**Kick-off: cargo drone for line and mountain crews**

Our customers supply power-line crews, mountain huts and relief posts where no vehicle gets through. Battery drones give them too little flying time. We'll build a petrol-electric hybrid hexacopter: six rotors, driven from current made on board.

**What it must do**
- Take off at 150 kg with 60 kg of load and fuel together, so 90 kg dry.
- Hover for 1.5 hours on one filling. The supply gives at least 17.2 kW continuously, at 58 V to suit our ground equipment.
- Climb at 3 m/s at 150 kg.
- If one source of power fails at full mass, leave a minute for a controlled landing.
- Carry up to 60 kg on a hook released by radio. A load case 400 mm high and 800 mm wide must fit under the standing aircraft.

**Where it works**
- From -10 to 40 °C, and in light rain.
- Rough ground, with touch-downs up to three times its weight.
- The turning rotors stay inside a 5.5 m circle.
- Packed, it goes into a van space 1,900 x 1,700 mm and 1,500 mm high. Two people pack it without tools.

**Business**
- 40 a year, built to order.
- This is a premium product. Reliability and payload come before price, but tooling has to make sense at this volume.
- We have machining, sheet metal, welding, plastic printing, painting and electronics assembly. Regular suppliers do castings, forgings, extrusions, mouldings, formed plastics, rubber, springs and wiring. We don't lay up carbon ourselves; composite parts come from outside.

Please come back with a layout, the main calculations, and a plain list of what falls short.

## Design

**What the brief means in loads**

At 150 kg each rotor lifts 245 N in hover. I size the arms for twice that, 490 N. A touch-down at three times the weight puts 1.1 kN on each of four legs if all land together. The hook carries 590 N.

**1. Large rotors, because hover sets the power**

Six 1,500 mm propellers stand 1,585 mm from the centre. Neighbours are also 1,585 mm apart, which leaves 85 mm between tips and a swept circle of 4,670 mm. Ideal hover power is 245^1.5 / √(2 x 1.225 x 1.77) = 1.84 kW a rotor. With an assumed figure of merit of 0.765, 0.87 for motor and controller, and 0.6 kW for fans, pumps and avionics, the bus gives about 17.2 kW. Propellers of 1,200 mm would fit more easily but need about 21.4 kW.

**2. Two generator sets and a small battery**

One 22 kW engine would be simpler. If it stopped, the battery would have to give 17.2 kW / 58 V = 297 A, and a 5.5 Ah pack at 30C gives 165 A. So I buy two 11 kW sets, each with its own fuel pump, radiator and 250 A fuse. With one set out, the battery adds about 110 A; half of its 5.5 Ah lasts 90 s. It can't hover the aircraft alone.

**3. Direct-drive rotors**

| Axis | Needs | Has |
|---|---|---|
| Rotor | about 15.7 N m in hover, 18.7 in a climb | 19 N m rated, 38 peak |
| Blade pivot | 4.5 kN pull at 2,400 rpm | 14 x 10 mm bush, 32 MPa |
| Arm fold | 424 N m from lift | pin and screwed sleeve |

A gearbox would relieve the motor but add a part that can stop a rotor. An overheated motor stops a rotor too. A climb at 20.4 kW takes 15.7 x 19.8 / 16.6 = 18.7 N m, and a motor with a 25 mm stator is rated 15 N m: 5% short in hover and 25% in a climb. So the stator is 32 mm long, for 15 x 32 / 25 = 19 N m. That costs 0.5 kg a motor, and its temperature is to be tested; a wider one would hit the controller, 4 mm away. Two 6004 bearings carry each shaft. Folding blades turn on steel sleeves clamped by M8 bolts, and spinning holds them straight.

**4. Arms that fold down**

The hinges lie 720 mm from the centre, so neighbouring hinges are also 720 mm apart. The rotor is 865 mm beyond its hinge: folded sideways along the body, an arm would run into the next hinge. Folded down by 100 degrees it hangs clear of the floor.

The pin sits 17.5 mm under the tube's axis. Lift therefore pulls on the pin and presses the upper faces together. At a lever of about 36 mm the pin takes 424 / 0.036 = 11.8 kN, or 105 MPa in the 112 mm² left round the tongue's eye. Fork and tongue are 7075. A sleeve on an M64 x 2 thread draws the joint home by a cone, and a sprung pin stops it from turning loose. All of it works by hand.

The arm tubes are bought carbon, 50 x 46 mm. At the root block's edge, 490 N x 1,235 mm / 3,480 mm³ gives 174 MPa.

**5. Two decks as the beam that joins the arms**

Each arm is pinched in an extruded block between decks 64 mm apart. The arm's moment becomes a push and a pull of about 9.3 kN, which two 6 mm spring pins take into each deck. Their holes are drilled through deck and block together, so the pins need no matched hole patterns.

The decks are laser-cut 6061, 2.66 mm below and 3.04 mm above, where lift compresses the sheet. Together they weigh about 7 kg. Bought carbon sheet would save about 3 kg, but aluminium takes clinch nuts and drilling on assembly. With the dry mass 12 kg over, the decks must become carbon all the same, with bonded metal inserts for nuts and spring pins. The pins press on the lower deck with 9.3 kN / (2 x 6 x 2.66 mm²) = 291 MPa, too much to trust to bare carbon; the inserts' bond is to be load-tested.

**6. Fuel above, engines in open air below**

The rotomoulded HDPE tank holds about 32 litres, or 24 kg. It draws fuel from the top, so no port lies under the fuel. The upper deck is its drip tray, with a coaming and drains down inside three legs; the tank breathes through the fourth.

Each set hangs from a cradle on four rubber isolators. A thin shield keeps heat off the lower deck over the middle of each engine, and guards stand between the silencers and the electronics.

**7. Tall splayed legs, tied by rails**

Four 35 x 31 mm carbon legs lean out 20 degrees to a track of 1,380 mm. Without a cross rail, the foot's 379 mm offset would bend the leg's top. Rails at 620 mm cut the lever to 217 mm: 1.1 kN x 217 mm / 1,619 mm³ = 147 MPa in the leg. A beam between the rails carries the hook. The autopilot opens it on a radio command, to be tested under full load.

**8. Cables**

Two copper stars between the decks feed six arms, each behind a 100 A fuse. Two 6 mm leads and a 4 mm signal cable pass the fold through an 18 mm bore, with slack in the inner tube. Grommets and edging line the decks' openings.

**Making, at 40 a year**

- Decks, cradles, ribs and shields: laser-cut, and bent where needed. No tooling.
- Root blocks and motor mounts: 240 of each, so two extrusion dies. Boring, slitting and drilling follow.
- Hinges, leg sockets and motor parts: turned and milled.
- Body band, hinge collars and tank chocks: printed PA12.
- Canopy: formed ASA, painted. Tank: rotomoulded. These have their own tools.
- Bought: carbon tubes and blades, motors, controllers, generator sets, radiators, battery, avionics, hook, loading wheels and ramp.

**Assembly**

1. Bond legs, rails and tees into two trestles in a jig.
2. Screw blocks and ribs to the lower deck; slide in and pinch the finished arms.
3. Fit busbars, fuses and leg posts, then the upper deck. Drill for the spring pins and drive them.
4. Bolt on the landing gear.
5. Lift each generator set until its studs pass the lower deck. Fit the nuts from above, then the radiators.
6. Add the band, avionics, tank and battery.
7. Fit propellers and canopy.

For service, a key through holes in the upper deck loosens an arm's clamp; the tank or the avionics may have to come off first. A generator set comes down only after the tank is off, because its nuts lie under the tank. I accept that to keep the fuel central.

**Check against the brief**

| Target | Verdict |
|---|---|
| 90 kg dry, 60 kg of load and fuel at 150 kg | Missed: about 102 kg dry, estimated, so 48 kg remains. With full fuel the hook gets about 24 kg. Beyond the decks' 3 kg, another 9 kg must come out of machined parts, generator sets and cables, plus what the larger tank adds |
| 17.2 kW at 58 V | Met by rating: two sets rated 11 kW, 22 kW together. At 40 °C thinner air leaves about 22 x 288 / 313 = 20.2 kW, if the cooling keeps up |
| 1.5 h hover | Missed: 24 kg of fuel at an estimated 16 kg/h, still to be tested, lasts just 1.5 h, with none left for landing. The autopilot therefore lands with 2.7 kg left, ten minutes' worth, and hover ends after 21.3 / 16 = 1.3 h. The tank must grow by that reserve, 3.6 litres, which costs load. Battery and avionics hem it in, so it grows upward, under a taller canopy; both shapes, the straps and the hoses have to be worked out together |
| Climb at 3 m/s | To be tested: about 20.4 kW estimated, of 22. Missed at 40 °C by calculation: it takes about 19.8 x √(313 / 288) + 0.6 = 21.2 kW, more than the 20.2 left. The sets must be stronger, unless their rating holds in that air |
| One minute after a power failure | To be tested: 90 s by calculation. A battery at -10 °C gives less, so it is to be tested cold too |
| Hook 60 kg | Missed: 102 + 60 = 162 kg before any fuel. Even at 90 kg dry no fuel is left, so we ask the buyer which load and flying time belong together. Strength to be proof-loaded: the rail's middle sees at most 295 N x 946 / 4 / 770 mm³ = 91 MPa |
| Load case 400 x 800 mm | Met: 508 mm under the release, over 1,060 mm between legs at 400 mm height |
| Rotor circle 5.5 m | Met: 4.67 m |
| Packed 1,900 x 1,700 x 1,500 mm | Met: about 1,675 x 1,530 x 1,410 mm on its loading wheels, blades folded |
| Packed without tools | Folding met: catches, sleeves and ties work by hand. Two people can't safely lift 102 kg into a van, so four wheels that clip on the skids by hand and a folding ramp come with it. With the tank empty, raising one side to fit them takes 102 / 4 = 26 kg from each person. On a 2.5 m ramp to a 0.6 m floor the push is 102 x 9.81 x 0.6 / 2.5 = 240 N, or 120 N each. It rolls crosswise, with the skids 1,380 mm apart, so that it doesn't tip back. Loading is to be tested. The wheels add 60 mm of height, which leaves 90 mm for the taller canopy |
| Touch-down at three times the weight | To be tested, above all the bonded joints. Rough ground can put it all on one skid: 2.2 kN a leg, and 2 x 147 = 294 MPa. Tubes and joints must be worked out for that, and thickened if they fall short |
| -10 to 40 °C, light rain | To be tested: coolant estimated at 95 °C at full power in 40 °C air, if each engine heats it with no more than the 10.2 kW its radiator sheds; otherwise the radiator must grow. The buyer must name the greatest altitude, as thin mountain air costs power |
| Premium cost | Not costed: parts and tools must be priced for 40 a year before release |

Besides mass and the motors' temperature, one weak spot needs watching: the cradles pass the leg sockets with under 5 mm to spare, so the isolators' sway must be measured.

The model that follows still has the aluminium decks and the 32-litre tank, and doesn't show the loading wheels and ramp. Fuel reserve, lighter parts, power in hot air, the legs, the costing and the buyer's answers all hold up its release.

design.py (build123d, millimetres) builds the pieces and their assembly, and ends with product, the parts list, where each made piece names the folder of its shop programs. Its other words: bodies: what moves as one, the first standing still; joins: how the copies of a body hold; joints: a tree, each at 0 in the pose drawn; stops: copies that meet at the end of a range; loops: pins that close a linkage; cables: drawn only; order: each copy with the way it comes from, and how far; show: about six seconds of the product at work; carries: the load of its use; yearly: how many are made in a year; spec: the ratings, loads, sizes and flows of such a product; drives: what moves each axis; tools: tool points with their payload; balances: it walks, flies, swims or balances. Part 1 of 4:

FILE: design.py
"""Petrol-electric hybrid hexacopter: 150 kg take-off mass, 60 kg of load and fuel together, two 11 kW generator sets."""
import math
from collections import namedtuple
from functools import cache

from build123d import *


Hole = namedtuple("Hole", "at along d depth thread", defaults=(0,))  # thread: tapped length
PITCH = {3: 0.5, 4: 0.7, 5: 0.8, 6: 1, 8: 1.25}
CLINCH = {4: (5.4, 7.9), 5: (6.4, 8.7)}  # self-clinching nuts: shank and body
UP, DOWN = (0, 0, 1), (0, 0, -1)
PX, NX, PY, NY = (1, 0, 0), (-1, 0, 0), (0, 1, 0), (0, -1, 0)


def sin(a):
    return math.sin(math.radians(a))


def cos(a):
    return math.cos(math.radians(a))


def tan(a):
    return math.tan(math.radians(a))


def polar(r, a, across=0):
    """The point r out along the bearing a, and so far to its left."""
    return r * cos(a) - across * sin(a), r * sin(a) + across * cos(a)


def corners(x, y):
    return [(x, y), (-x, y), (-x, -y), (x, -y)]


# Layout
ARM_Z, REACH, BEARINGS = 1100, 1585, range(0, 360, 60)
BLADE_BEARINGS = (95, 85, 83, 86, 92, 90)
TUBE_D, TUBE_WALL, BOND = 50, 2, 0.1  # BOND: play of a tube in its socket or open clamp
LEAD_IN, STOP_L, STOP_D = 0.8, 2, 47.2  # the chamfer on a tube's seat, and the shoulder on which an arm tube stops
LEG_D, SKID_D, RAIL_D = 35, 30, 25

# Centre frame
BODY_HALF, BODY_CORNER = 370, 215
DECK_T, UPPER_T, DECK_INSET, ROOT_H = 2.66, 3.04, 3, 64  # the rotors' lift stretches the lower deck and compresses the upper
DECK_Z = ARM_Z - ROOT_H / 2 - DECK_T  # underside of the lower deck
FLOOR_Z, TOP_Z = DECK_Z + DECK_T, ARM_Z + ROOT_H / 2 + UPPER_T
ROOT_R, ROOT_L, ROOT_W, ROOT_FLANGE, SLIT = 250, 100, 72, 8, 2  # root blocks
ROOT_BOLTS = [(ROOT_L / 2 + x, y) for x, y in corners(36, 28)]
ROOT_LUG, ROOT_LUG_H, PINCH_Y, PINCH_X = 49, 10, 42, (30, 70)
ROOT_HOLES = [Hole((x, y, s * ROOT_H / 2), (0, 0, -s), 5, *((14, 11) if y > 0 else (ROOT_FLANGE, ROOT_FLANGE))) for s in (1, -1) for x, y in ROOT_BOLTS]
ROOT_HOLES += [Hole((x, PINCH_Y, ROOT_LUG_H), DOWN, 5.5, ROOT_LUG_H - SLIT / 2) for x in PINCH_X]
ROOT_HOLES += [Hole((x, PINCH_Y, -ROOT_LUG_H), UP, 5, ROOT_LUG_H - SLIT / 2, ROOT_LUG_H - SLIT / 2) for x in PINCH_X]
ROOT_HOLES += [Hole((ROOT_L / 2, 0, ROOT_H / 2), DOWN, 5, 8, 8)]
# Spring pins take an arm's 9.3 kN of shear into each deck. Their holes are drilled through deck and block together, on the screwed-up frame
DOWELS, DOWEL_D, DOWEL_L, DOWEL_IN = [(ROOT_L / 2, y) for y in (16, -16)], 6, 10, 6.5
ROOT_DOWEL_HOLES = [Hole((x, y, s * ROOT_H / 2), (0, 0, -s), DOWEL_D, ROOT_FLANGE) for s in (1, -1) for x, y in DOWELS]
RIB_R, RIB_L, RIB_T, RIB_FLANGE, RIB_BEND = 288, 200, 2.28, 22, 2.5  # ribs
RIB_BOLTS, RIB_WINDOWS, RIB_WINDOW_D = [(14, -60), (14, 60)], (-62, 0, 62), 38
RIB_LINE = [(RIB_FLANGE, ROOT_H / 2), (0, ROOT_H / 2), (0, -ROOT_H / 2), (RIB_FLANGE, -ROOT_H / 2)]
RIB_WAYS = [(0, RIB_WINDOWS[0]), (1, RIB_WINDOWS[1]), (1, RIB_WINDOWS[2])]  # rib and window that a cable passes
RIB_HOLES = [Hole((x, y, s * ROOT_H / 2), (0, 0, -s), CLINCH[4][0], RIB_T) for s in (1, -1) for x, y in RIB_BOLTS]
BAND_T, BAND_SEAM, BOSS_D = 2.5, 0.5, 12
FLARE = [(-16, 66), (1, 66), (5, 60), (14, 56)]  # round each arm: (out from the band's face, diameter)
END_BOSSES, CORNER_BOSSES = [(-115, -352), (115, -352)], [(352, 110), (318, 266), (240, 332)]
BAND_BOLTS = corners(*END_BOSSES[0]) + [p for boss in CORNER_BOSSES for p in corners(*boss)]
TAB_AT, TAB_Z, TAB_W = 115, 11, 16  # canopy screws: from the middle, above the rim; their tabs

# Canopy, with z from its rim
CANOPY_T, SKIRT_DRAFT, RIDGE_R, TAB_PLAY = 2.1, 8, 5, 0.15
NOSE, TAIL = ((-363, 52), (-200, 202)), ((363, 66), (165, 194))  # (y, z) at foot and top
SHOULDER = ((186, -230, 181), (353, -230, 126), (353, 0, 110))
WAIST = ((265, 20, 138), (353, -215, 125), (353, 20, 90))
HAUNCH_HALF, HAUNCH_RISE, HAUNCH_Z, HAUNCH_RAMP = 364, 152, 40, ((60, 90), (150, 200))
LEDGE_Z = 86
ROOF = ((165, -200, 202), (135, 110, 202))  # front and rear corner
SPINE = ((100, -190, 215), (88, 95, 206))
NOSE_PANEL, NOSE_PANEL_DEPTH, NOSE_PANEL_BEVEL = [(127, 20), (186, 53), (186, 127), (122, 174)], 2.5, 24  # (x, up the slope)
FILLER, FILLER_HOLE = (268, -85), 50
COLLAR_D, COLLAR_T, COLLAR_HOLE = 68, 2, (37, 35)  # seals the filler neck to the canopy, so that spilt fuel runs off outside

# Arm and fold, with x from the hinge pin
FOLD_R, FOLD, PIN_DROP, PIN_D = 720, 100, 17.5, 8  # pin and fold direction
SOCKET_D, CABLE_WAY, CORE_D = 57, 18, 44  # the sockets are bonded and riveted
PINCH_COLLAR, COLLAR_LUG, COLLAR_SCREW_Z = (61, 14), 41, -35  # diameter and width; the outer one keeps the sleeve on its arm
COLLAR_EYE, COLLAR_WINDOW = 17, 10  # an eye on each side stands clear of the rivet's head, and lets the rivet gun's nose in
FORK_L, FORK_SEAT, NOSE_D, LOCK_D, LOCK_L, LOCK_PITCH = 89, 27, 61, 64, 26, 2
TONGUE_L, TONGUE_SEAT, CONE_D, CONE_X, CONE = 113, 33, 61.6, 17, 30  # the sleeve screws on the fork and draws the tongue home by this cone
KNUCKLE_R, KNUCKLE_GAP, STEP_Z, TONGUE_W, FORK_W, BUSH_D, NOTCH_R = 9, 12.5, 3, 14, 36, 10, 5
FORK_SLOT, FORK_RIVET, TONGUE_RIVET, RIVET_HOLE = TONGUE_W + 0.2, -68, 106, 4.1
SLEEVE_D, SLEEVE_RIM_D, SLEEVE_X, SLEEVE_RIM, THREAD_X, SLEEVE_TURNS = 72, 78, (-LOCK_L - 1, 31), 9, 1, 24
SLEEVE_BORE, SLEEVE_LIP = 61.84, SOCKET_D + 0.2  # the bore is the thread's core
FLUTES, FLUTE_D, FLUTE_DEPTH = 14, 12.7, 1.8
INDEX_X, INDEX_HOLES, INDEX_D, INDEX_LIFT = 26, 30, 3, 3  # a sprung pin in the sleeve drops into one of the tongue's holes
INDEX_HOLE = (4.2, 3.5)  # diameter and depth: the pin finds a hole every 12 degrees, wherever within 0.6 the cone stops the sleeve
TIE_D, TIE_W = 58, 20  # for transport one tie lashes the folded arm to a leg, and one its blades to the tube; they fly wound on it
FORK_OUT = [(-FORK_L, SOCKET_D - 2), (1 - FORK_L, SOCKET_D), (-LOCK_L - 3.5, SOCKET_D), (-LOCK_L, LOCK_D), (-1.5, LOCK_D), (0, NOSE_D), (KNUCKLE_R + 0.5, NOSE_D)]
FORK_IN = [(-FORK_L, TUBE_D + BOND + 1), (0.5 - FORK_L, TUBE_D + BOND), (-FORK_SEAT, TUBE_D + BOND), (-FORK_SEAT, CORE_D), (-20, CORE_D), (-20, CABLE_WAY), (KNUCKLE_R + 0.5, CABLE_WAY)]
TONGUE_CONE, SLEEVE_CONE = ([(CONE_X + (CONE_D - d) / 2 / tan(CONE), d) for d in ends] for ends in ((CONE_D, SOCKET_D), (SLEEVE_BORE, SLEEVE_LIP)))
TONGUE_OUT = [(-KNUCKLE_R - 0.5, CONE_D), *TONGUE_CONE, (TONGUE_L - 1, SOCKET_D), (TONGUE_L, SOCKET_D - 2)]
TONGUE_IN = [(-KNUCKLE_R - 0.5, CABLE_WAY), (20, CABLE_WAY), (20, CORE_D), (TONGUE_SEAT, CORE_D), (TONGUE_SEAT, TUBE_D + BOND), (TONGUE_L - 0.5, TUBE_D + BOND), (TONGUE_L, TUBE_D + BOND + 1)]
SLEEVE_OUT = [(SLEEVE_X[0], SLEEVE_RIM_D - 2), (SLEEVE_X[0] + 1, SLEEVE_RIM_D), (SLEEVE_X[0] + SLEEVE_RIM, SLEEVE_RIM_D),
              (SLEEVE_X[0] + SLEEVE_RIM, SLEEVE_D), (SLEEVE_X[1] - 2, SLEEVE_D), (SLEEVE_X[1], SLEEVE_D - 4)]
SLEEVE_IN = [(SLEEVE_X[0], LOCK_D + 1), (SLEEVE_X[0] + 0.5, LOCK_D), (THREAD_X, LOCK_D), (THREAD_X, SLEEVE_BORE), *SLEEVE_CONE, (SLEEVE_X[1], SLEEVE_LIP)]
BUSH_OUT = [(0, BUSH_D - 0.6), (0.6, BUSH_D + 0.02), (TONGUE_W, BUSH_D + 0.02)]  # a light press spares the eye; the fork's cheeks keep it in
BUSH_IN = [(0, PIN_D + 0.07), (TONGUE_W, PIN_D + 0.07)]  # closes by 0.02 when pressed in
FORK_HOLES = [Hole((FORK_RIVET, s * SOCKET_D / 2, 0), (0, -s, 0), RIVET_HOLE, 5) for s in (1, -1)]
TONGUE_HOLES = [Hole((TONGUE_RIVET, s * SOCKET_D / 2, 0), (0, -s, 0), RIVET_HOLE, 5) for s in (1, -1)]
INDEX_RING = [Hole((INDEX_X, *polar(SOCKET_D / 2, a)), (0, *polar(-1, a)), *INDEX_HOLE) for a in range(0, 360, 360 // INDEX_HOLES)]
SLEEVE_HOLES = [Hole((INDEX_X, SLEEVE_D / 2, 0), NY, 6, (SLEEVE_D - SLEEVE_LIP) / 2, (SLEEVE_D - SLEEVE_LIP) / 2)]
ANTENNA_R, ANTENNA_TOP, ANTENNA_FOOT, ANTENNA_SCREW_Y = 622, 52, -41, -34  # the clamps are pinched at the front
PINCH_SCREW = (5, -10)  # a printed clamp's lug reaches so far each side of its slit: under the screw's head, and round its thread

# Motor pod, with x from the rotor axis and z from the tube's axis
MOUNT_X, MOUNT_TOP, MOUNT_W, MOUNT_FLANGE, MOUNT_PAD = (-80, 40), 31, 86, 5, 31
MOUNT_LUG, MOUNT_KEEL, MOUNT_FOOT, MOUNT_FOOT_W, MOUNT_FOOT_X = 10, -39, (-40, -44), 46, -20
MOUNT_PINCH, MOUNT_PINCH_Z, MOUNT_RIVET = (-68, -18, 32), -33, -66
MOTOR_BOLTS = [polar(42, a) for a in (60, 120, 240, 300)]
MOUNT_HOLES = [Hole((x, y, MOUNT_TOP), DOWN, 5.5, MOUNT_FLANGE) for x, y in MOTOR_BOLTS]
MOUNT_HOLES += [Hole((x, -MOUNT_LUG, MOUNT_PINCH_Z), PY, 5.5, MOUNT_LUG - SLIT / 2) for x in MOUNT_PINCH]
MOUNT_HOLES += [Hole((x, MOUNT_LUG, MOUNT_PINCH_Z), NY, 5, MOUNT_LUG - SLIT / 2, MOUNT_LUG - SLIT / 2) for x in MOUNT_PINCH]
PLUG_Y, PLUG_SIZE, PLUG_X, PLUG_GRIP, SOCKET_BOLTS = -38, (14, 28), (-45, -14, 17), 0.8, (0, 8)
PLUG_PINS = ((-6, 7), (6, 6))  # place and diameter: unequal pins key it
MOUNT_HOLES += [Hole((x, -MOUNT_PAD, 0), PY, 3, 6, 6) for x in SOCKET_BOLTS]
MOUNT_HOLES += [Hole((MOUNT_RIVET, SOCKET_D / 2, 0), NY, RIVET_HOLE, 5)]
PLATE_T, BASE_Z = 3.04, MOUNT_TOP + 3.04
ESC_X, ESC_SIZE, ESC_BOLTS, ESC_WELL = -108, (58, 100, 40), corners(22, 43), 35
BASE_D, STATOR_SEAT, STATOR_Z, BASE_H = 96, 90, 22, 57  # inside of the motor
BEARING_BORE, BEARING_D, BEARING_W, SPACER_L = 20, 42, 12, 16  # 6004 with C3 clearance
BEARING_Z = (BASE_H - 2 * BEARING_W - SPACER_L, BASE_H - BEARING_W)
BASE_OUT = [(0, BASE_D - 1), (0.5, BASE_D), (STATOR_Z, BASE_D), (STATOR_Z, STATOR_SEAT - 0.05), (BASE_H - 1, STATOR_SEAT - 0.05), (BASE_H, STATOR_SEAT - 2)]
SEAT_D, FLOAT_D, PRELOAD_H = BEARING_D - 0.01, BEARING_D + 0.01, 2  # K7 under the thrust; the upper bearing floats in H7 on a wave spring
PRELOAD_Z = BEARING_Z[1] - PRELOAD_H
BASE_IN = [(0, SEAT_D + 1), (0.5, SEAT_D), (BEARING_Z[0] + BEARING_W, SEAT_D), (BEARING_Z[0] + BEARING_W, 37), (PRELOAD_Z, 37), (PRELOAD_Z, FLOAT_D), (BASE_H - 0.5, FLOAT_D), (BASE_H, FLOAT_D + 1)]
AIR_R, AIR_TURN, INLET_W, INLET_H = 33, 30, 14.287, 14  # cooling air enters by slots in the foot, and rises through the base to the bell's vents
BASE_HOLES = [Hole((x, y, 0), UP, 5, 16, 12) for x, y in MOTOR_BOLTS] + [Hole((*polar(AIR_R, a + AIR_TURN), 0), UP, 19, BASE_H) for a in BEARINGS]
STATOR_D, STATOR_H, TEETH, MAGNETS, AIR_GAP, COIL_R, OVERHANG = 138, 32, 36, 42, 0.6, 59, 4.5  # so long that a climb stays within the motor's continuous torque
BELL_D, RING_BORE, RING_Z, CAP_H, CAP_WEB = 150, 145, (52, 101), 13, 7
HUB_Z = RING_Z[1] + CAP_H
CAP_SPIGOT, CAP_BORE, HEAD_D = 12, 140, 28
SPIGOT_D, BELL_PIN = RING_BORE + 0.08, (3, 5)  # the ring is shrunk on, stays tight down to -25 C, and is pinned
BELL_PINS = [Hole((*polar(BELL_D / 2, a), -CAP_SPIGOT / 2), (*polar(-1, a), 0), *BELL_PIN) for a in BEARINGS[::2]]
VENTS, VENT_R, VENT_D, VENT_Z = 18, 78, 20, (1, 6)  # each window is the bite of a round cutter, whose middle stands so far out
CAP_OUT = [(-CAP_SPIGOT, RING_BORE - 1), (0.5 - CAP_SPIGOT, SPIGOT_D), (0, SPIGOT_D), (0, BELL_D), (CAP_H - 5, BELL_D), (CAP_H - 3, BELL_D - 4), (CAP_H, 70)]
CAP_IN = [(-CAP_SPIGOT, CAP_BORE), (CAP_H - CAP_WEB, CAP_BORE), (CAP_H - CAP_WEB, BEARING_BORE - 0.03), (CAP_H - 0.5, BEARING_BORE - 0.03), (CAP_H, BEARING_BORE + 1)]
HUB_BOLTS = corners(18, 18)
CAP_HOLES = [Hole((x, y, CAP_H), DOWN, 5, CAP_WEB, CAP_WEB) for x, y in HUB_BOLTS]
SHAFT_L = CAP_WEB + 2 * SPACER_L + 2 * BEARING_W - 0.5  # short of the stack, so that the end screw clamps it
SHAFT_OUT = [(-SHAFT_L, BEARING_BORE - 1), (0.8 - SHAFT_L, BEARING_BORE + 0.01), (0, BEARING_BORE + 0.01), (0, HEAD_D - 0.04), (2.5, HEAD_D - 0.04), (3, HEAD_D - 1)]
SHAFT_THREAD, SHAFT_HOLLOW = 14, (14, 30)  # M6 from below; diameter and depth from above
SPACER_OUT, SPACER_IN = [(0, 25), (SPACER_L, 25)], [(0, BEARING_BORE + 0.2), (SPACER_L, BEARING_BORE + 0.2)]
KEEPER_T = 6  # the end washer bridges from the screw's head to the bearing's inner ring, and stays flat under the screw's full preload
KEEPER_OUT, KEEPER_IN = [(0, 25), (KEEPER_T - 0.5, 25), (KEEPER_T, 24)], [(0, 6.6), (KEEPER_T, 6.6)]
END_SPIGOT = TUBE_D - 2 * TUBE_WALL - 0.3
END_RING_OUT = [(-10, END_SPIGOT - 2), (-8, END_SPIGOT), (0, END_SPIGOT), (0, 58), (6, 58), (9, 52)]
END_RING_IN = [(-10, 36), (5, 36), (9, 43)]

# Propeller, with z from the top of the motor
PROP_R, PIVOT_X, NECK_W, NECK_T, WASHER_T = 750, 45, 36, 12, 1
# Hub and plate hold each neck flat between its washers, against up to 77 N m from lift; each sleeve is faced to leave its own blade this play
NECK_PLAY, BLADE_BUSH = 0.05, (16, 10)  # the bush takes the blade's pull: outside diameter and length
WAVE_SIZE, WAVE_POCKET = (15, 24), (25, 1.25)  # a wave spring, sunk in the hub, sets the friction of a blade at rest, about 1.5 N m
PIVOT_D, PIVOT_HOLE, PIVOT_HEAD, PIVOT_NUT_H = 14, 8.1, (14.5, 4.5), 8  # a blade pulls 4.5 kN at 2,400 rpm; its M8 bolt clamps hub, sleeve and plate solid
HUB_T, HUB_PLATE_T, HUB_W, HUB_END_R, POST_W, RECESS = 11, 6.35, 64, 19, 12, 4
POST_TOP, PIVOT_SPOTS = HUB_T + NECK_PLAY + NECK_T + 2 * WASHER_T, [(PIVOT_X, 0), (-PIVOT_X, 0)]
BLADE_Z, WAVE_Z = POST_TOP - WASHER_T - NECK_T / 2, HUB_T - WAVE_POCKET[1]
PIVOT_L = POST_TOP - WAVE_Z
HUB_HOLES = [Hole((x, y, POST_TOP), DOWN, 5.5, POST_TOP) for x, y in HUB_BOLTS] + [Hole((x, y, HUB_T), DOWN, PIVOT_HOLE, HUB_T) for x, y in PIVOT_SPOTS]
PIVOT_OUT = [(0, PIVOT_D - 0.05), (PIVOT_L - 0.3, PIVOT_D - 0.05), (PIVOT_L, PIVOT_D - 0.65)]
PIVOT_IN = [(0, PIVOT_HOLE), (PIVOT_L, PIVOT_HOLE)]
HUB_PLATE_HOLES = [Hole((x, y, HUB_PLATE_T), DOWN, d, HUB_PLATE_T) for d, spots in ((5.5, HUB_BOLTS), (PIVOT_HOLE, PIVOT_SPOTS)) for x, y in spots]
POST_FROM_PIVOT = (HUB_BOLTS[0][0] - PIVOT_X, HUB_BOLTS[0][1])
BLADE_FOLD = math.degrees(math.atan2(*POST_FROM_PIVOT[::-1]) - math.asin((NECK_W + POST_W) / 2 / math.hypot(*POST_FROM_PIVOT)))
BLADE = [  # radius, chord, pitch angle, leading edge ahead, leading edge up, thickness
    (92, 32, 0, 16, -1, 8), (115, 42, 6, 19, 1, 9), (140, 70, 17, 28, 7, 11), (180, 108, 23, 36, 9, 12), (225, 122, 23, 38, 7, 12),
    (285, 106, 19, 34, 6, 10), (360, 89, 16, 29, 5, 8), (470, 72, 13, 23, 3, 6), (600, 56, 11, 16, 1, 4.5), (690, 46, 10, 10, -1, 3.5),
    (725, 38, 10, 3, -6, 3), (PROP_R - 2, 14, 10, -22, -21, 1.6)]

# Landing gear
SPLAY, TRACK, LEG_Y, SKID_L, RAIL_Z = 20, 1380, 175, 940, 620
FOOT_D, FOOT_L, FOOT_BORE = 48, 210, SKID_D + 0.4
SKID_Z = FOOT_D / 2
LEG_L, RAIL_UP = (DECK_Z - SKID_Z) / cos(SPLAY), (RAIL_Z - SKID_Z) / cos(SPLAY)
LEG_TOP_X, RAIL_X = TRACK / 2 - LEG_L * sin(SPLAY), TRACK / 2 - RAIL_UP * sin(SPLAY)
LEG_BOSS_D, LEG_SEAT, LEG_SOCKET_L, LEG_RIVET, LEG_BOLTS = 42, 24, 84, -66, corners(17, 17)  # leg sockets
LEG_OUTLET = Hole((-LEG_D / 2, 0, 100), PX, 9, 4)  # for the hose in each leg, far below the engines
LEG_SOCKET_OUT = [(-LEG_SOCKET_L, LEG_BOSS_D - 2), (1 - LEG_SOCKET_L, LEG_BOSS_D), (-LEG_SEAT, LEG_BOSS_D), (-LEG_SEAT, 65), (1 - LEG_SEAT, 67), (13, 67)]
LEG_SOCKET_IN = [(-LEG_SOCKET_L, LEG_D + BOND + 1), (0.5 - LEG_SOCKET_L, LEG_D + BOND), (-LEG_SEAT, LEG_D + BOND), (-LEG_SEAT, 25), (13, 25)]
LEG_SOCKET_HOLES = [Hole((x * cos(SPLAY), y, -x * sin(SPLAY)), (-sin(SPLAY), 0, -cos(SPLAY)), 5, 15, 12) for x, y in LEG_BOLTS]
LEG_SOCKET_HOLES += [Hole((0, -LEG_BOSS_D / 2, LEG_RIVET), PY, RIVET_HOLE, 5)]
LEG_POST_D, LEG_POST_BORE, LEG_POST_HOLE = 11.112, 6.35, 8  # they stand between the decks, so that both carry the leg
LEG_POST_OUT = [(-2.3, LEG_POST_HOLE - 0.7), (-2, LEG_POST_HOLE - 0.1), (0, LEG_POST_HOLE - 0.1), (0, LEG_POST_D), (ROOT_H, LEG_POST_D)]
LEG_POST_IN = [(LEG_POST_OUT[0][0], LEG_POST_BORE), (ROOT_H, LEG_POST_BORE)]
Tee = namedtuple("Tee", "through width length socket boss shoulder tip lean")  # a ring along Y, and a socket that leans from Z toward Y
SKID_TEE = Tee(SKID_D, 44, 56, LEG_D, LEG_BOSS_D, 20, 70, 0)
RAIL_CLAMP = Tee(LEG_D, 42, 44, RAIL_D, 32, 30, 70, SPLAY)
BEAM_TEE = Tee(RAIL_D, 34, 36, RAIL_D, 32, 17, 52, 0)
TEE_RIVET, CLAMP_RIVET, RAIL_RIVET, CROSS_BOLT = 52, RAIL_CLAMP.shoulder * sin(SPLAY), 40, 58
SKID_TEE_HOLES = [Hole((-LEG_BOSS_D / 2, 0, TEE_RIVET), PX, RIVET_HOLE, 5)]
RAIL_CLAMP_HOLES = [Hole((s * RAIL_CLAMP.width / 2, CLAMP_RIVET, 0), (-s, 0, 0), RIVET_HOLE, 5) for s in (1, -1)]
RAIL_CLAMP_HOLES += [Hole((s * RAIL_CLAMP.boss / 2, RAIL_RIVET * sin(SPLAY), RAIL_RIVET * cos(SPLAY)), (-s, 0, 0), RIVET_HOLE, 5) for s in (1, -1)]
RAIL_CLAMP_HOLES += [Hole((0, CROSS_BOLT * sin(SPLAY) + 16 * cos(SPLAY), CROSS_BOLT * cos(SPLAY) - 16 * sin(SPLAY)), (0, -cos(SPLAY), sin(SPLAY)), 4.2, 32)]
HANGER_L, HANGER_W, HANGER_H, HANGER_Y, HANGER_BOLT = 50, 16, 38, 60, 19
HANGER_HOLES = [Hole((x, 0, HANGER_H / 2), DOWN, 5.5, HANGER_H) for x in (-HANGER_BOLT, HANGER_BOLT)]
RELEASE_Z, HOOK_PIVOT, HOOK_SWING = RAIL_Z - HANGER_H / 2, -50, 70

# Generator sets, with x outboard from the crankshaft and z from the cradle's underside
SET_X, ISOLATOR_H, STUD_L, CRADLE_T, SHIELD_T = 118, 20, 15, 6.35, 0.61
SET_Z = DECK_Z - ISOLATOR_H - CRADLE_T
ISOLATORS = [(x, y) for x in (-45, 100) for y in (-150, 150)]
POSTS, POST_L = corners(62, 80), 114
SHIELD_LINE, SHIELD_L, SHIELD_BEND = [(-80, 10), (-80, 0), (150, 0), (150, 10)], 250, 1
POST_OUT, POST_IN = [(0, 15.875), (POST_L, 15.875)], [(0, 9.525), (POST_L, 9.525)]
BOX_X, BOX_Y, BOX_H, GLANDS, GLAND_Z = (-55, 157), (-250, -170), 68, (20, 58), -28
BOX_BOLTS = [(x, y) for x in (-42, 144) for y in (-238, -182)]
THROW, ROD_L, BORE, CYLINDER_Z, STAGGER = 20, 80, 60, -190, 11  # inside of the engine
DUCT_X = (BORE / 2 + 3, 40)  # each intake runs to the crankcase by a flat duct in the barrel's wall
MAINS_Z, MAIN_D, MAIN_W, JOURNAL_D = (CYLINDER_Z + 30, CYLINDER_Z - 44), 47, 14, 20  # 6204 bearings
CASE_D, CASE_Z, SUMP_D, SUMP_Z, CARRIER_D, FLANGE_SIZE = 116, (-246, -134), 64, -262, 50, (150, 184, 10)
BARREL_HALF, BARREL_Y, BARREL_Z, BARREL_RIBS = 43, (30, 160), (-245, -135), (62, 74, 144)
HEAD_HALF, HEAD_Y, HEAD_Z, PLUG_HOLES, PLUG_SEAT, PLUG_TOP = 51, 200, (-270, -126), (-24, 24), 178, 194
INTAKE_Y, INTAKE_Z, INTAKE_END, THROTTLE_X, THROTTLE_D, THROTTLE_SWING, SERVO_SIZE = 115, -180, 148, 112, 28, 80, (28, 44, 44)
INJECTOR_X, INJECTOR_Z, INJECTOR_L, INJECTOR_PLUG = 57, INTAKE_Z - 25, 38, (15, -19)  # under each reed block; its socket, inward and down
COIL_X, COIL_Y, COIL_Z, COIL_D = -72, 182, (-180, -128), 28
SILENCER_X, SILENCER_Y, TAILPIPE_Z, TAILPIPE_L, TAILPIPE_MOUTH = 100, 182, -232, 128, 32  # its mouth turns away from the carbon leg
GUARD_Y, GUARD_Z, GUARD_T, GUARD_W, GUARD_LINE = 147, -75, 1.52, 80, [(0, -70), (0, 0), (84, 0)]  # between each silencer and the box and hoses by it
GUARD_BEND, GUARD_BOLTS = 2, [(x, y) for x in (30, 73) for y in (-28, 28)]  # on four screws it rings well above the rotors' and the engine's beat
GUARD_SPOTS = [(SILENCER_X + y, -GUARD_Y - x) for x, y in GUARD_BOLTS]
# Two fans draw 0.21 m3/s past the boxes' fins and through the core, which then sheds 10.2 kW from 95 C coolant into 40 C air
RADIATOR_X, RADIATOR_Y, RADIATOR_Z, SHROUD = (144, 192), (120, 148), (-138, -8), 4  # y: where the core and the side tanks end
CORE_X, HEADER_Y = (120, RADIATOR_X[1]), 124  # the core and its headers reach inboard between the stays
HOSE_Y, HOT_Z, COLD_Z, FILLER_Z, RADIATOR_BOLTS = sum(RADIATOR_Y) / 2, -94, -120, -26, (-46, -70)
FAN_SIZE, FAN_PITCH, FAN_L, FAN_MOTOR, FAN_BLADES = 120, 121, 38, 40, 7
STAY_W, STAY_L = 15.875, 80
STAYS = [(RADIATOR_X[0] - STAY_W / 2, s * HOSE_Y) for s in (1, -1)]
STAY_HOLES = [Hole((0, 0, 0), DOWN, 6, 16, 12)] + [Hole((STAY_W / 2, 0, z), NX, 5, STAY_W, STAY_W) for z in RADIATOR_BOLTS]
COOLANT_Y, COOLANT_Z, COOLANT_D = 165, -299, 62
PUMP_Z, PUMP_D, PUMP_L, PUMP_INLET = -284, 36, 100, -30  # each set has its own fuel pump
GENERATOR_D, GENERATOR_Z, GENERATOR_TOP, GENERATOR_COILS = 116, (-88, -44), -22, 18  # generator

# Supply, fuel and avionics, between the decks and under the canopy
BUS_T, BUS_RING, BUS_FINGER, BUS_FEED, BUS_ESC, BUS_TURN, BUS_POSTS = 3.04, (45, 62), (106, 22), 72, 95, 15, (16, 35)
TERMINALS = [polar(BUS_ESC, a) for a in BEARINGS] + [polar(BUS_FEED, a) for a in BEARINGS[1::2]]
BUS_HOLES = [Hole((x, y, BUS_T), DOWN, CLINCH[5][0], BUS_T) for x, y in TERMINALS]
LUG_L, LUG_Z, FUSE_L, FEED_FUSE_L, FEED_FUSE_Z = 24, 5, 50, 36, 7  # z: a barrel's axis, over the bar
SET_LEAD_D = 9  # each set's phase, plus and minus leads
BAY_D, COVER_T, COVER_BOLTS = 250, 0.61, corners(85, 108)
# Under the tank the upper deck is a drip tray, shut by the bay's lid and by plugs, and walled by a coaming. The cables' slots lie outside the wall.
COAMING_SIZE, COAMING_QUARTER = (5, 10), [(92, 224), (104, 231), (212, 231), (228, 253), (282, 253), (345, 200)]
LEG_TOPS, DRAIN_D, DRAIN_L, ISOLATOR_HOLE, KEY_HOLE = corners(LEG_TOP_X, LEG_Y), 8, 18, 22, 7
*DRAINS, VENT_LEG = LEG_TOPS  # hoses inside three legs drain the tray, and the tank breathes through the fourth
PAD_FREE = 10  # the straps squeeze each pad to PAD_T
PAD_T, TANK_T, TANK_HALF, TANK_EAVES, TANK_RIDGE, TANK_R = 7.5, 3, (300, 220), 94, (150, 152), 20
BEAD_AT, BEAD_OUT, GROMMET_BORE, GROMMET_LIP, STEM_D = 85, 14, 10, 2, 11.2  # a stem squeezes its grommet by a fifth
NECK_D, NECK_TOP, FILLER_BORE, TANK_SENDER, TANK_VENT, TANK_PORT = 36, 143, 30, (0, -40), (62, -25), 16
DOME_HALF, DOME_Y, DOME_TOP, DOME_DRAFT, DOME_R = 125, (-108, 14), 172, 10, (10, 6)  # the air that a full tank keeps, with the vent at its top
TANK_OUTLETS, NOZZLE_Z, NOZZLE_L = [(62, 40), (-62, 40)], 19, 28  # each set draws its fuel from the top: no port lies under the fuel
HOSE_D, HOSE_HOLES = 8, [[(s * 45, y) for s in (1, -1)] for y in (240, 275)]  # in the upper and the lower deck
CHOCKS, CHOCK_W, CHOCK_FOOT = corners(252, TANK_HALF[1] + 2), 36, 10  # they stop the tank fore and aft
CHOCK_LINE, CHOCK_BOLTS = [(0, 0), (24, 0), (24, CHOCK_FOOT), (8, 38), (3, 38), (0, 33)], [(-10, 9), (10, 9)]
STRAP_T, STRAP_W, STRAP_BEND, STRAP_FOOT, STRAP_Y = 1.52, 25, 2, 20, 130
BATTERY_SIZE, BATTERY_Y, BATTERY_LEADS, PAD_SIZE = (196, 76, 62), 296, 241, (90, 70)
BATTERY_PLUG, BATTERY_PINS = (16, 34), ((-6, 8), (6, 7))
CRIB_W, CRIB_LIP, CRIB_BOLTS = 140, 24, [(RIB_R + x - BATTERY_Y, y) for x, y in RIB_BOLTS]  # under the rear rib's screws
CRIB_LINE = [(s * (BATTERY_SIZE[1] / 2 + STRAP_T + 0.2), z) for s, z in ((-1, CRIB_LIP), (-1, 0), (1, 0), (1, CRIB_LIP))]
TANK_STRAP = [(TANK_HALF[0] + STRAP_FOOT, 0), (TANK_HALF[0], 0), (TANK_HALF[0], PAD_T + TANK_EAVES), (TANK_RIDGE[0], PAD_T + TANK_RIDGE[1])]
BATTERY_STRAP = [(BATTERY_SIZE[0] / 2 + STRAP_FOOT, 0), (BATTERY_SIZE[0] / 2, 0), (BATTERY_SIZE[0] / 2, STRAP_T + PAD_T + BATTERY_SIZE[2])]
TANK_STRAP, BATTERY_STRAP = ([(-x, z) for x, z in half] + half[::-1] for half in (TANK_STRAP, BATTERY_STRAP))
STRAP_EYE = 8  # the screw, from the strap's end
STRAP_BOLTS = corners(TANK_STRAP[-1][0] - STRAP_EYE, STRAP_Y) + [(s * (BATTERY_STRAP[-1][0] - STRAP_EYE), BATTERY_Y) for s in (1, -1)]
TRAY_SIZE, TRAY_Y, TRAY_T, TRAY_FLANGE, DAMPER_H, TRAY_BOLTS = (440, 96), -296, 1.52, 16, 15, corners(205, 30)  # a stiff channel, so that its dampers are the spring
TRAY_LINE = [(s * TRAY_SIZE[1] / 2, z) for s, z in ((-1, TRAY_FLANGE), (-1, 0), (1, 0), (1, TRAY_FLANGE))]
BOARD_SIZE, BOARD_T, BOARD_BOLTS, BOARD_POST = (160, 80), 1.6, corners(75, 35) + [(0, 18)], 8
TRAY_HOLES = [Hole((y, -x, 0), UP, d, TRAY_T) for d, spots in ((4.5, TRAY_BOLTS), (3.4, BOARD_BOLTS)) for x, y in spots]  # the tray is bent with its length along y
SOCKET_ROW = ["stop", "rotor 4", "rotor 5", "rotor 3", "engine 2", "level", "hook", "engine 1", "rotor 2", "rotor 1", "rotor 6"]
SOCKETS = {name: (11 * (i - 5.5), 29) for i, name in enumerate(SOCKET_ROW)}
SOCKETS |= {"autopilot": (-74, 14), "throttles": (-66, 10), "radio": (74, 12), "supply 1": (74, -20), "supply 2": (-74, -20)}
AUTOPILOT_X, RADIO_X, RECEIVER_X = -122, 132, -182
SWITCHES = STOP_SWITCH, POWER_SWITCH = (-40, 342), (40, 342)
SWITCH_L, STOP_GUARD_T = 24, 1  # behind the panel; the floor of the guard round the stop button
FEED_SLOT, BATTERY_SLOT, HARNESS_SLOT, LEAD_HOLE = (30, 18), (50, 23), (170, 22), 14
FEED_HOLES, HOOK_HOLE, WELL_D, HARNESS_Y = [(238, -300), (-238, 300)], polar(324, 30, RIB_WINDOWS[0]), 80, -241


# ---------------------------------------------------------------- modelling aids

def rod(a, b, d):
    a, b = Vector(a), Vector(b)
    return Solid.make_cylinder(d / 2, (b - a).length, Plane(a, z_dir=b - a))


def brick(x, y, z):
    """A box between three pairs of limits."""
    low = [min(v) for v in (x, y, z)]
    return Solid.make_box(*(abs(v[1] - v[0]) for v in (x, y, z)), Plane(low))


def drills(holes):
    """What the holes take away; a blind thread goes on at its core size."""
    cuts = []
    for h in holes:
        at, way = Vector(h.at), Vector(h.along)
        blind = 0 < h.thread < h.depth
        cuts.append(rod(at - way * 0.4, at + way * (h.thread if blind else h.depth + 0.4), h.d))
        if blind:
            cuts.append(rod(at, at + way * h.depth, h.d - PITCH[h.d]))
    return cuts


def turned(outside, inside=None, axis=Axis.Z):
    """A round piece from two lists of (place along the axis, diameter)."""
    inside = inside or [(outside[0][0], 0), (outside[-1][0], 0)]
    points = [(s, d / 2) for s, d in outside + inside[::-1]]
    with BuildPart(mode=Mode.PRIVATE) as p:
        with BuildSketch(Plane.XY if axis == Axis.X else Plane.ZX):
            Polygon(*points, align=None)
        revolve(axis=axis)
    return p.part


def tube_seat(d, start, end, lead_ins, axis=Axis.Z):
    """What a tube's seat takes away; lead_ins: whether its start and its end are chamfered."""
    first, last = ([(s, d + BOND + 2 * LEAD_IN)] * led + [(s + way * LEAD_IN * led, d + BOND)] for s, way, led in zip((start, end), (1, -1), lead_ins))
    return turned(first + last[::-1], axis=axis)


def rounded(points, radii):
    """A flat outline with a radius, or 0, at each corner."""
    with BuildSketch(mode=Mode.PRIVATE) as s:
        Polygon(*points, align=None)
        for point, r in zip(points, radii):
            if r:
                fillet(s.vertices().sort_by_distance((*point, 0))[0], r)
    return s.sketch


def plan(inset):
    """The body's outline, so far inside the band's face."""
    with BuildSketch(mode=Mode.PRIVATE) as s:
        RectangleRounded(2 * (BODY_HALF - inset), 2 * (BODY_HALF - inset), BODY_CORNER - inset)
    return s.sketch


def facet(a, b, c, inset=0):
    """The plane through three points, facing up, moved inward."""
    normal = (Vector(b) - Vector(a)).cross(Vector(c) - Vector(a)).normalized()
    return Plane(a, z_dir=normal if normal.Z > 0 else -normal).offset(-inset)


def across(foot, top, inset=0):
    """The plane that lies along x through two points (y, z)."""
    return facet((0, *foot), (0, *top), (1, *foot), inset)


def pair(points, inset):
    return [facet(*[(s * x, y, z) for x, y, z in points], inset) for s in (1, -1)]


def faceted(planes, edge=0):
    """What lies under all the planes, over the body's plan, with its ridges rounded."""
    with BuildPart(mode=Mode.PRIVATE) as p:
        add(brick((-400, 400), (-400, 400), (-40, 260)))
        for plane in planes:
            split(bisect_by=plane, keep=Keep.BOTTOM)
        if edge:
            fillet([e for e in p.edges() if e.center().Z > -39 and max(abs(e.center().X), abs(e.center().Y)) < 399], edge)
    return p.part


# ---------------------------------------------------------------- canopy and band

def plateau(front, rear, inset):
    """Top, flanks and back of a raised field between its front and rear corner; the flanks lean 35 degrees."""
    down = lambda p, dx, dy: (p[0] + dx * tan(35), p[1] + dy * tan(35), p[2] - 1)
    return [across(front[1:], rear[1:], inset), *pair((front, rear, down(front, 1, 0)), inset), across(rear[1:], down(rear, 0, 2)[1:], inset)]


@cache
def canopy_body(inset, below=0):
    """The canopy as a solid: its outside at inset 0, its inside at one wall; below: how far the skirt runs on under the rim."""
    nose, tail = across(*NOSE, inset), across(*TAIL, inset)
    slope = Plane((0, *NOSE[0]), x_dir=PX, z_dir=nose.z_dir)
    with BuildPart(mode=Mode.PRIVATE) as haunch:
        with BuildSketch(Plane.XZ.offset(-400)):
            with Locations((0, HAUNCH_Z)):
                Ellipse(HAUNCH_HALF - inset, HAUNCH_RISE - inset)
        extrude(amount=400)
        for plane in (across(*HAUNCH_RAMP, inset), tail):
            split(bisect_by=plane, keep=Keep.BOTTOM)
        split(bisect_by=Plane.XY.offset(HAUNCH_Z + 5), keep=Keep.TOP)
        fillet([e for e in haunch.edges() if e.geom_type != GeomType.LINE], RIDGE_R - inset)
    with BuildPart(mode=Mode.PRIVATE) as skirt:
        extrude(Pos(0, 0, -below) * plan(inset / cos(SKIRT_DRAFT) - below * tan(SKIRT_DRAFT)), 230 + below, taper=SKIRT_DRAFT)
    with BuildPart(mode=Mode.PRIVATE) as p:
        add(faceted([*pair(SHOULDER, inset), *pair(WAIST, inset), Plane.XY.offset(186 - inset), nose], RIDGE_R - inset))
        split(bisect_by=Plane.ZX.offset(HAUNCH_RAMP[1][0] + 10), keep=Keep.BOTTOM)
        add([brick((-400, 400), (0, 300), (-40, LEDGE_Z - inset)), brick((-400, 400), (0, 400), (-40, HAUNCH_Z + 10))])
        add(haunch.part)
        for field in (ROOF, SPINE):
            add(faceted([*plateau(*field, inset), nose], RIDGE_R - inset))
        add(skirt.part, mode=Mode.INTERSECT)
        flanks = [f for f in p.faces() if f.bounding_box().min.Z < 1 - below and f.bounding_box().size.Z > 1]
        edges = [e for f in flanks for e in f.edges()]
        fillet([e for e in edges if e.bounding_box().min.Z > 20 and edges.count(e) == 1], RIDGE_R - inset)
        with BuildSketch(slope.offset(-inset - NOSE_PANEL_DEPTH)):
            Polygon(*NOSE_PANEL, *[(-x, y) for x, y in NOSE_PANEL[::-1]], align=None)
            if inset:
                offset(amount=inset * tan(NOSE_PANEL_BEVEL / 2), kind=Kind.INTERSECTION)
        extrude(amount=NOSE_PANEL_DEPTH + 0.5, taper=NOSE_PANEL_BEVEL - 90, mode=Mode.SUBTRACT)
    return p.part


RIM_SPOTS = [Rot(0, 0, side) * Pos(BODY_HALF, along) for side in (270, 90, 0, 180) for along in (-TAB_AT, TAB_AT)]
RIM_SPOTS += [Rot(0, 0, a) * Pos((BODY_HALF - BODY_CORNER) / cos(45) + BODY_CORNER, 0) for a in range(45, 360, 90)]
TABS = [spot * Pos(-TAB_Z * tan(SKIRT_DRAFT), 0, TAB_Z) * Rot(0, 90 - SKIRT_DRAFT, 0) for spot in RIM_SPOTS]  # the canopy screws' seats, with z outward
CANOPY_HOLES = [Hole(tuple(t.position), tuple(-Plane(t).z_dir), 4.5, CANOPY_T) for t in TABS] + [Hole((*FILLER, 160), DOWN, FILLER_HOLE, 35)]


@cache
def make_canopy():
    with BuildPart() as p:
        add(canopy_body(0))
        add(canopy_body(CANOPY_T, 5), mode=Mode.SUBTRACT)
        add(drills(CANOPY_HOLES), mode=Mode.SUBTRACT)
    return p.part


@cache
def make_filler_collar():
    with BuildPart() as p:
        with BuildSketch():
            Circle(COLLAR_D / 2)
            SlotOverall(*COLLAR_HOLE, mode=Mode.SUBTRACT)
        extrude(amount=COLLAR_T)
    return p.part


def band_reach(a):
    """How far out an arm on the bearing a meets the band's face."""
    centre = BODY_HALF - BODY_CORNER
    along = centre * (abs(cos(a)) + abs(sin(a)))
    return along + math.sqrt(along ** 2 - 2 * centre ** 2 + BODY_CORNER ** 2) if a % 90 else BODY_HALF

def band_panel(start, end, bosses, tabs):
    """The band between two arms, with z from the lower deck's underside."""
    height = TOP_Z - DECK_Z
    with BuildPart(mode=Mode.PRIVATE) as p:
        extrude(plan(0), height - BAND_SEAM)
        add([Rot(0, 0, a) * Pos(band_reach(a), 0, ARM_Z - DECK_Z) * turned(FLARE, axis=Axis.X) for a in (start, end)])
        extrude(plan(BAND_T), height, mode=Mode.SUBTRACT)
        split(bisect_by=Plane((0, 0, 0), z_dir=(*polar(1, start + 90), 0)).offset(BAND_SEAM / 2), keep=Keep.TOP)
        split(bisect_by=Plane((0, 0, 0), z_dir=(*polar(1, end - 90), 0)).offset(BAND_SEAM / 2), keep=Keep.TOP)
        add([rod((0, 0, ARM_Z - DECK_Z), (*polar(500, a), ARM_Z - DECK_Z), TUBE_D + 1) for a in (start, end)], mode=Mode.SUBTRACT)
        for x, y in bosses:  # screwed to the upper deck
            centre = Vector(*(max(-1, min(1, v / (BODY_HALF - BODY_CORNER))) * (BODY_HALF - BODY_CORNER) for v in (x, y)))
            out = Vector(x, y) - centre
            with BuildSketch(Plane((x, y, DECK_T + 0.3), x_dir=out, z_dir=UP)):
                Circle(BOSS_D / 2)
                Rectangle(BODY_CORNER - out.length - 1, 3, align=(Align.MIN, Align.CENTER))
            extrude(amount=ROOT_H - 0.3)
            add(rod((x, y, height), (x, y, height - 20), 2.8), mode=Mode.SUBTRACT)
        for t in tabs:  # each takes a heat-set insert for a canopy screw
            seat = Pos(0, 0, height) * t
            rim = Plane((t.position.X, t.position.Y, height), x_dir=Plane(t).z_dir.project_to_plane(Plane.XY), z_dir=UP)
            out = TAB_Z * tan(SKIRT_DRAFT)
            add(seat * brick((-7, 10), (-TAB_W / 2, TAB_W / 2), (-CANOPY_T - TAB_PLAY, -CANOPY_T - 5.5)))
            add(rim.location * brick((out - 3.1, out - 6), (-TAB_W / 2, TAB_W / 2), (-10, 4.5)))
            add(rim.location * brick((out - 1, out - 6), (-TAB_W / 2, TAB_W / 2), (-10, -BAND_SEAM)))
            add(seat * rod((0, 0, 0), (0, 0, -10), 5), mode=Mode.SUBTRACT)
    return p.part


@cache
def make_end_panel():
    return band_panel(240, 300, END_BOSSES, TABS[:2])


@cache
def make_right_corner_panel():
    return band_panel(0, 60, CORNER_BOSSES, [TABS[5], TABS[8]])


@cache
def make_left_corner_panel():
    with BuildPart() as p:
        add(mirror(make_right_corner_panel(), Plane.YZ, mode=Mode.PRIVATE))
    return p.part


# ---------------------------------------------------------------- blades

def aerofoil(r, chord, pitch, ahead, up, thick):
    """A blade's section at radius r, for a rotor that turns anticlockwise."""
    def point(s, side):
        half = 5 * thick * (0.297 * math.sqrt(s) - 0.126 * s - 0.352 * s ** 2 + 0.284 * s ** 3 - 0.103 * s ** 4) + 0.3 * s
        back, high = s * chord, side * half + 0.12 * chord * s * (1 - s)
        return r - PIVOT_X, ahead - back * cos(pitch) - high * sin(pitch), up - back * sin(pitch) + high * cos(pitch)
    steps = (1, 0.75, 0.5, 0.3, 0.15, 0.04)
    points = [point(s, 1) for s in steps] + [point(0, 1)] + [point(s, -1) for s in steps[::-1]]
    return Face(Wire([Edge.make_spline(points, parameters=list(range(len(points)))), Edge.make_line(points[-1], points[0])]))


@cache
def make_ccw_blade():
    with BuildPart() as p:
        with BuildSketch():
            with Locations((33, 0)):
                SlotCenterToCenter(66, NECK_W)
        extrude(amount=NECK_T / 2, both=True)
        add(Solid.make_loft([aerofoil(*row).outer_wire() for row in BLADE]))
        add(rod((0, 0, -NECK_T), (0, 0, NECK_T), BLADE_BUSH[0]), mode=Mode.SUBTRACT)
    return p.part


@cache
def make_cw_blade():
    with BuildPart() as p:
        add(mirror(make_ccw_blade(), Plane.XZ, mode=Mode.PRIVATE))
    return p.part


# ---------------------------------------------------------------- centre frame

ROOT_SPOTS = [polar(ROOT_R + x, a, y) for a in BEARINGS for x, y in ROOT_BOLTS]
RIB_SPOTS = [polar(RIB_R + x, a + 30, y) for a in BEARINGS for x, y in RIB_BOLTS]
LEG_SPOTS = [(cx + x, cy + y) for cx, cy in corners(LEG_TOP_X, LEG_Y) for x, y in LEG_BOLTS]
ISOLATOR_SPOTS = [(s * (SET_X + x), s * y) for s in (1, -1) for x, y in ISOLATORS]
BUS_SPOTS = [polar(BUS_FEED, a + s * BUS_TURN) for s in (-1, 1) for a in BEARINGS[::2]]
DOWEL_SPOTS = [polar(ROOT_R + x, a, y) for a in BEARINGS for x, y in DOWELS]
CHOCK_SPOTS = [(cx + x, cy + math.copysign(y, cy)) for cx, cy in CHOCKS for x, y in CHOCK_BOLTS]
DAMPER_SPOTS = [(x, TRAY_Y + y) for x, y in TRAY_BOLTS]
KEY_SPOTS = [polar(ROOT_R + x, a, y) for a in BEARINGS for x, y in [(ROOT_L / 2, 0), *((x, PINCH_Y) for x in PINCH_X)]]  # a key frees an arm through these
FEED_SLOTS = [(at, *FEED_SLOT) for at in FEED_HOLES] + [((0, BATTERY_LEADS), *BATTERY_SLOT)]
LOWER_DECK_HOLES = {4.5: RIB_SPOTS + BUS_SPOTS, 5.5: ROOT_SPOTS, LEG_POST_HOLE: LEG_SPOTS, 9: ISOLATOR_SPOTS, LEAD_HOLE: [HOOK_HOLE, *HOSE_HOLES[1], *LEG_TOPS], 16.2: SWITCHES}
UPPER_DECK_HOLES = {4: BAND_BOLTS, 4.5: RIB_SPOTS + DAMPER_SPOTS, 5.5: ROOT_SPOTS + LEG_SPOTS, KEY_HOLE: KEY_SPOTS, DRAIN_D: DRAINS, LEAD_HOLE: [*HOSE_HOLES[0], VENT_LEG],
                    ISOLATOR_HOLE: ISOLATOR_SPOTS}  # a socket reaches the isolators' nuts through these
STRAP_HOLES = [Hole((x, y, UPPER_T), DOWN, CLINCH[5][0], UPPER_T) for x, y in STRAP_BOLTS + COVER_BOLTS + CHOCK_SPOTS]
LOWER_DOWEL_HOLES, UPPER_DOWEL_HOLES = ([Hole((x, y, t), DOWN, DOWEL_D, t) for x, y in DOWEL_SPOTS] for t in (DECK_T, UPPER_T))


def deck(thickness, holes, slots, drilled, notches=()):
    with BuildPart(mode=Mode.PRIVATE) as p:
        with BuildSketch():
            add(plan(DECK_INSET))
            for d, spots in holes.items():
                with Locations(*spots):
                    Circle(d / 2, mode=Mode.SUBTRACT)
            for at, length, width in slots:
                with Locations(at):
                    if length > width:
                        SlotOverall(length, width, mode=Mode.SUBTRACT)
                    else:
                        Circle(width / 2, mode=Mode.SUBTRACT)
            for place in notches:
                with Locations(place):
                    SlotOverall(TAB_W + 10, 7, rotation=90, mode=Mode.SUBTRACT)
        extrude(amount=thickness)
        add(drills(drilled), mode=Mode.SUBTRACT)
    return p.part


@cache
def make_lower_deck():
    return deck(DECK_T, LOWER_DECK_HOLES, [((0, 0), WELL_D, WELL_D), *FEED_SLOTS], LOWER_DOWEL_HOLES)


@cache
def make_upper_deck():
    notches = [spot * Pos(-DECK_INSET, 0) for spot in RIM_SPOTS]
    return deck(UPPER_T, UPPER_DECK_HOLES, [((0, 0), BAY_D, BAY_D), ((0, HARNESS_Y), *HARNESS_SLOT), *FEED_SLOTS], STRAP_HOLES + UPPER_DOWEL_HOLES, notches)


def clamp_section(fields):
    """An extruded ring with flanges and lugs, each given as its (y, z) limits."""
    with BuildSketch(mode=Mode.PRIVATE) as s:
        Circle(SOCKET_D / 2)
        for (y0, y1), (z0, z1) in fields:
            with Locations(((y0 + y1) / 2, (z0 + z1) / 2)):
                Rectangle(abs(y1 - y0), abs(z1 - z0))
        fillet(s.vertices().filter_by(lambda v: abs(math.hypot(v.X, v.Y) - SOCKET_D / 2) > 0.01), 1)
        Circle(STOP_D / 2, mode=Mode.SUBTRACT)
    return s.sketch


def root_section():
    """Solid on the slit side, where the pinch screws bend the wall."""
    top, half = ROOT_H / 2, ROOT_W / 2
    flanges = [((-half, half), (s * (top - ROOT_FLANGE), s * top)) for s in (1, -1)]
    return clamp_section([*flanges, ((-19, half), (-top, top)), ((0, ROOT_LUG), (-ROOT_LUG_H, ROOT_LUG_H))])


@cache
def make_root_block():
    with BuildPart() as p:
        extrude(Plane.YZ * root_section(), ROOT_L, dir=PX)
        add(tube_seat(TUBE_D, STOP_L, ROOT_L, (False, True), Axis.X), mode=Mode.SUBTRACT)
        add(brick((0, ROOT_L), (0, ROOT_LUG), (-SLIT / 2, SLIT / 2)), mode=Mode.SUBTRACT)
        add(drills(ROOT_HOLES + ROOT_DOWEL_HOLES), mode=Mode.SUBTRACT)
    return p.part


def turns(line):
    """The angle through which a line turns at each of its corners, to the left positive."""
    ways = [math.atan2(b[1] - a[1], b[0] - a[0]) for a, b in zip(line, line[1:])]
    return [(math.degrees(b - a) + 180) % 360 - 180 for a, b in zip(ways, ways[1:])]


def bent(line, t, r, width):
    """A strip bent along a line in XZ, with its thickness t on the line's left and inner radii r: one for all bends, or one for each."""
    angles, far = [0, *turns(line), 0], []
    radii = [0, *r, 0] if isinstance(r, list) else [r] * len(line)
    for i, (point, angle) in enumerate(zip(line, angles)):
        a, b = line[max(i - 1, 0)], line[max(i, 1)]
        dx, dz = polar(t / cos(angle / 2), math.degrees(math.atan2(b[1] - a[1], b[0] - a[0])) + 90 + angle / 2)
        far.append((point[0] + dx, point[1] + dz))
    near_r, far_r = ([a and inner + t * (a * side > 0) for a, inner in zip(angles, radii)] for side in (1, -1))
    with BuildPart(mode=Mode.PRIVATE) as p:
        extrude(Plane.XZ * rounded(line + far[::-1], near_r + far_r[::-1]), width / 2, both=True)
    return p.part


@cache
def make_rib():
    with BuildPart() as p:
        add(bent(RIB_LINE, RIB_T, RIB_BEND, RIB_L))
        add([rod((-1, y, 0), (5, y, 0), RIB_WINDOW_D) for y in RIB_WINDOWS], mode=Mode.SUBTRACT)
        add(drills(RIB_HOLES), mode=Mode.SUBTRACT)
    return p.part


# ---------------------------------------------------------------- arm and fold

def carbon_tube(d, start, end, holes=(), along=PX):
    """Roll-wrapped tube, bought cut and drilled."""
    a, b = Vector(along) * start, Vector(along) * end
    with BuildPart(mode=Mode.PRIVATE) as p:
        add(rod(a, b, d))
        add([rod(a, b, d - 2 * TUBE_WALL), *drills(holes)], mode=Mode.SUBTRACT)
    return p.part


def wall_hole(x, way, d=RIVET_HOLE):
    return Hole(Vector(x, 0, 0) + Vector(way) * (TUBE_D / 2), -Vector(way), d, 4)


@cache
def make_inner_tube(antenna=False):
    holes = [wall_hole(ROOT_R + ROOT_L / 2, UP, 5.2), *(wall_hole(FOLD_R + FORK_RIVET, way) for way in (PY, NY))]
    return carbon_tube(TUBE_D, ROOT_R + STOP_L, FOLD_R - FORK_SEAT, holes + [wall_hole(ANTENNA_R, way, 5) for way in (UP, DOWN) if antenna])


@cache
def make_outer_tube():
    holes = [wall_hole(REACH + MOUNT_RIVET, PY), wall_hole(REACH + ESC_X, UP, 8), *(wall_hole(FOLD_R + TONGUE_RIVET, way) for way in (PY, NY))]
    return carbon_tube(TUBE_D, FOLD_R + TONGUE_SEAT, REACH + MOUNT_X[1] - STOP_L, holes)


@cache
def make_tube_grommet():
    bore = TUBE_D - 2 * TUBE_WALL
    return turned([(-2, TUBE_D + 2), (0, TUBE_D + 2), (0, bore + 0.8), (8, bore + 0.8), (10, bore - 1)], [(-2, 39), (10, 39)], Axis.X)


def knuckle_cut(side, knuckle):
    """What is milled off a hinge half, in (x, z): the step under its face, the chamfer that stops the fold, and round the knuckle if it has one there."""
    low, far = -PIN_DROP - KNUCKLE_R, 28
    stop = lambda drop: (drop * tan(FOLD / 2), -PIN_DROP - drop)
    points, radii = [(-far, 45), (0, 45), (0, STEP_Z), (KNUCKLE_GAP, STEP_Z)], [0, 0, 0, NOTCH_R]
    if knuckle:
        points += [(KNUCKLE_GAP, KNUCKLE_R - PIN_DROP), (-KNUCKLE_R, KNUCKLE_R - PIN_DROP), (-KNUCKLE_R, low), stop(KNUCKLE_R)]
        radii += [NOTCH_R, KNUCKLE_R - 0.01, KNUCKLE_R - 0.01, NOTCH_R]
    else:
        points, radii = points + [stop(KNUCKLE_GAP / tan(FOLD / 2))], radii + [0]
    points, radii = points + [stop(far), (-far, -PIN_DROP - far)], radii + [0, 0]
    return rounded([(side * x, z) for x, z in points], radii)


def hinge_half(outside, inside, side, width, bore, holes):
    with BuildPart(mode=Mode.PRIVATE) as p:
        add(turned(outside, inside, Axis.X))
        extrude(Plane.XZ * knuckle_cut(side, True), 40, both=True, mode=Mode.SUBTRACT)
        for s in (1, -1):
            extrude(Plane.XZ.offset(s * width / 2) * knuckle_cut(side, False), 40, dir=(0, -s, 0), mode=Mode.SUBTRACT)
        add([rod((0, -40, -PIN_DROP), (0, 40, -PIN_DROP), bore), *drills(holes)], mode=Mode.SUBTRACT)
    return p.part


@cache
def make_hinge_fork():
    with BuildPart() as p:
        add(hinge_half(FORK_OUT, FORK_IN, -1, FORK_W, PIN_D - 0.02, FORK_HOLES))
        add(brick((-KNUCKLE_GAP, 20), (-FORK_SLOT / 2, FORK_SLOT / 2), (-40, 0)), mode=Mode.SUBTRACT)
    return p.part


@cache
def make_hinge_tongue():
    return hinge_half(TONGUE_OUT, TONGUE_IN, 1, TONGUE_W, BUSH_D, TONGUE_HOLES + INDEX_RING)


@cache
def make_hinge_bush():
    return turned(BUSH_OUT, BUSH_IN)


@cache
def make_lock_sleeve():
    with BuildPart() as p:
        add(turned(SLEEVE_OUT, SLEEVE_IN, Axis.X))
        with BuildSketch(Plane.YZ.offset(SLEEVE_X[0] + SLEEVE_RIM)):
            with PolarLocations(SLEEVE_D / 2 - FLUTE_DEPTH + FLUTE_D / 2, FLUTES):
                Circle(FLUTE_D / 2)
        extrude(amount=SLEEVE_X[1] - SLEEVE_X[0], mode=Mode.SUBTRACT)
        add(drills(SLEEVE_HOLES), mode=Mode.SUBTRACT)
    return p.part


@cache
def make_plunger_body():
    guide, top = INDEX_D + 0.06, 3 + INDEX_LIFT
    return turned([(0.4, 6), (9, 6)], [(0.4, guide), (1.5, guide), (1.5, 4.5), (top, 4.5), (top, guide), (9, guide)])


@cache
def make_plunger_pin():
    tip = 0.5 - INDEX_LIFT
    return turned([(tip, INDEX_D - 0.6), (tip + 0.3, INDEX_D), (1.5, INDEX_D), (1.5, 4.4), (3, 4.4), (3, INDEX_D), (9, INDEX_D), (9, 7), (12, 7), (13, 11), (15, 11)])
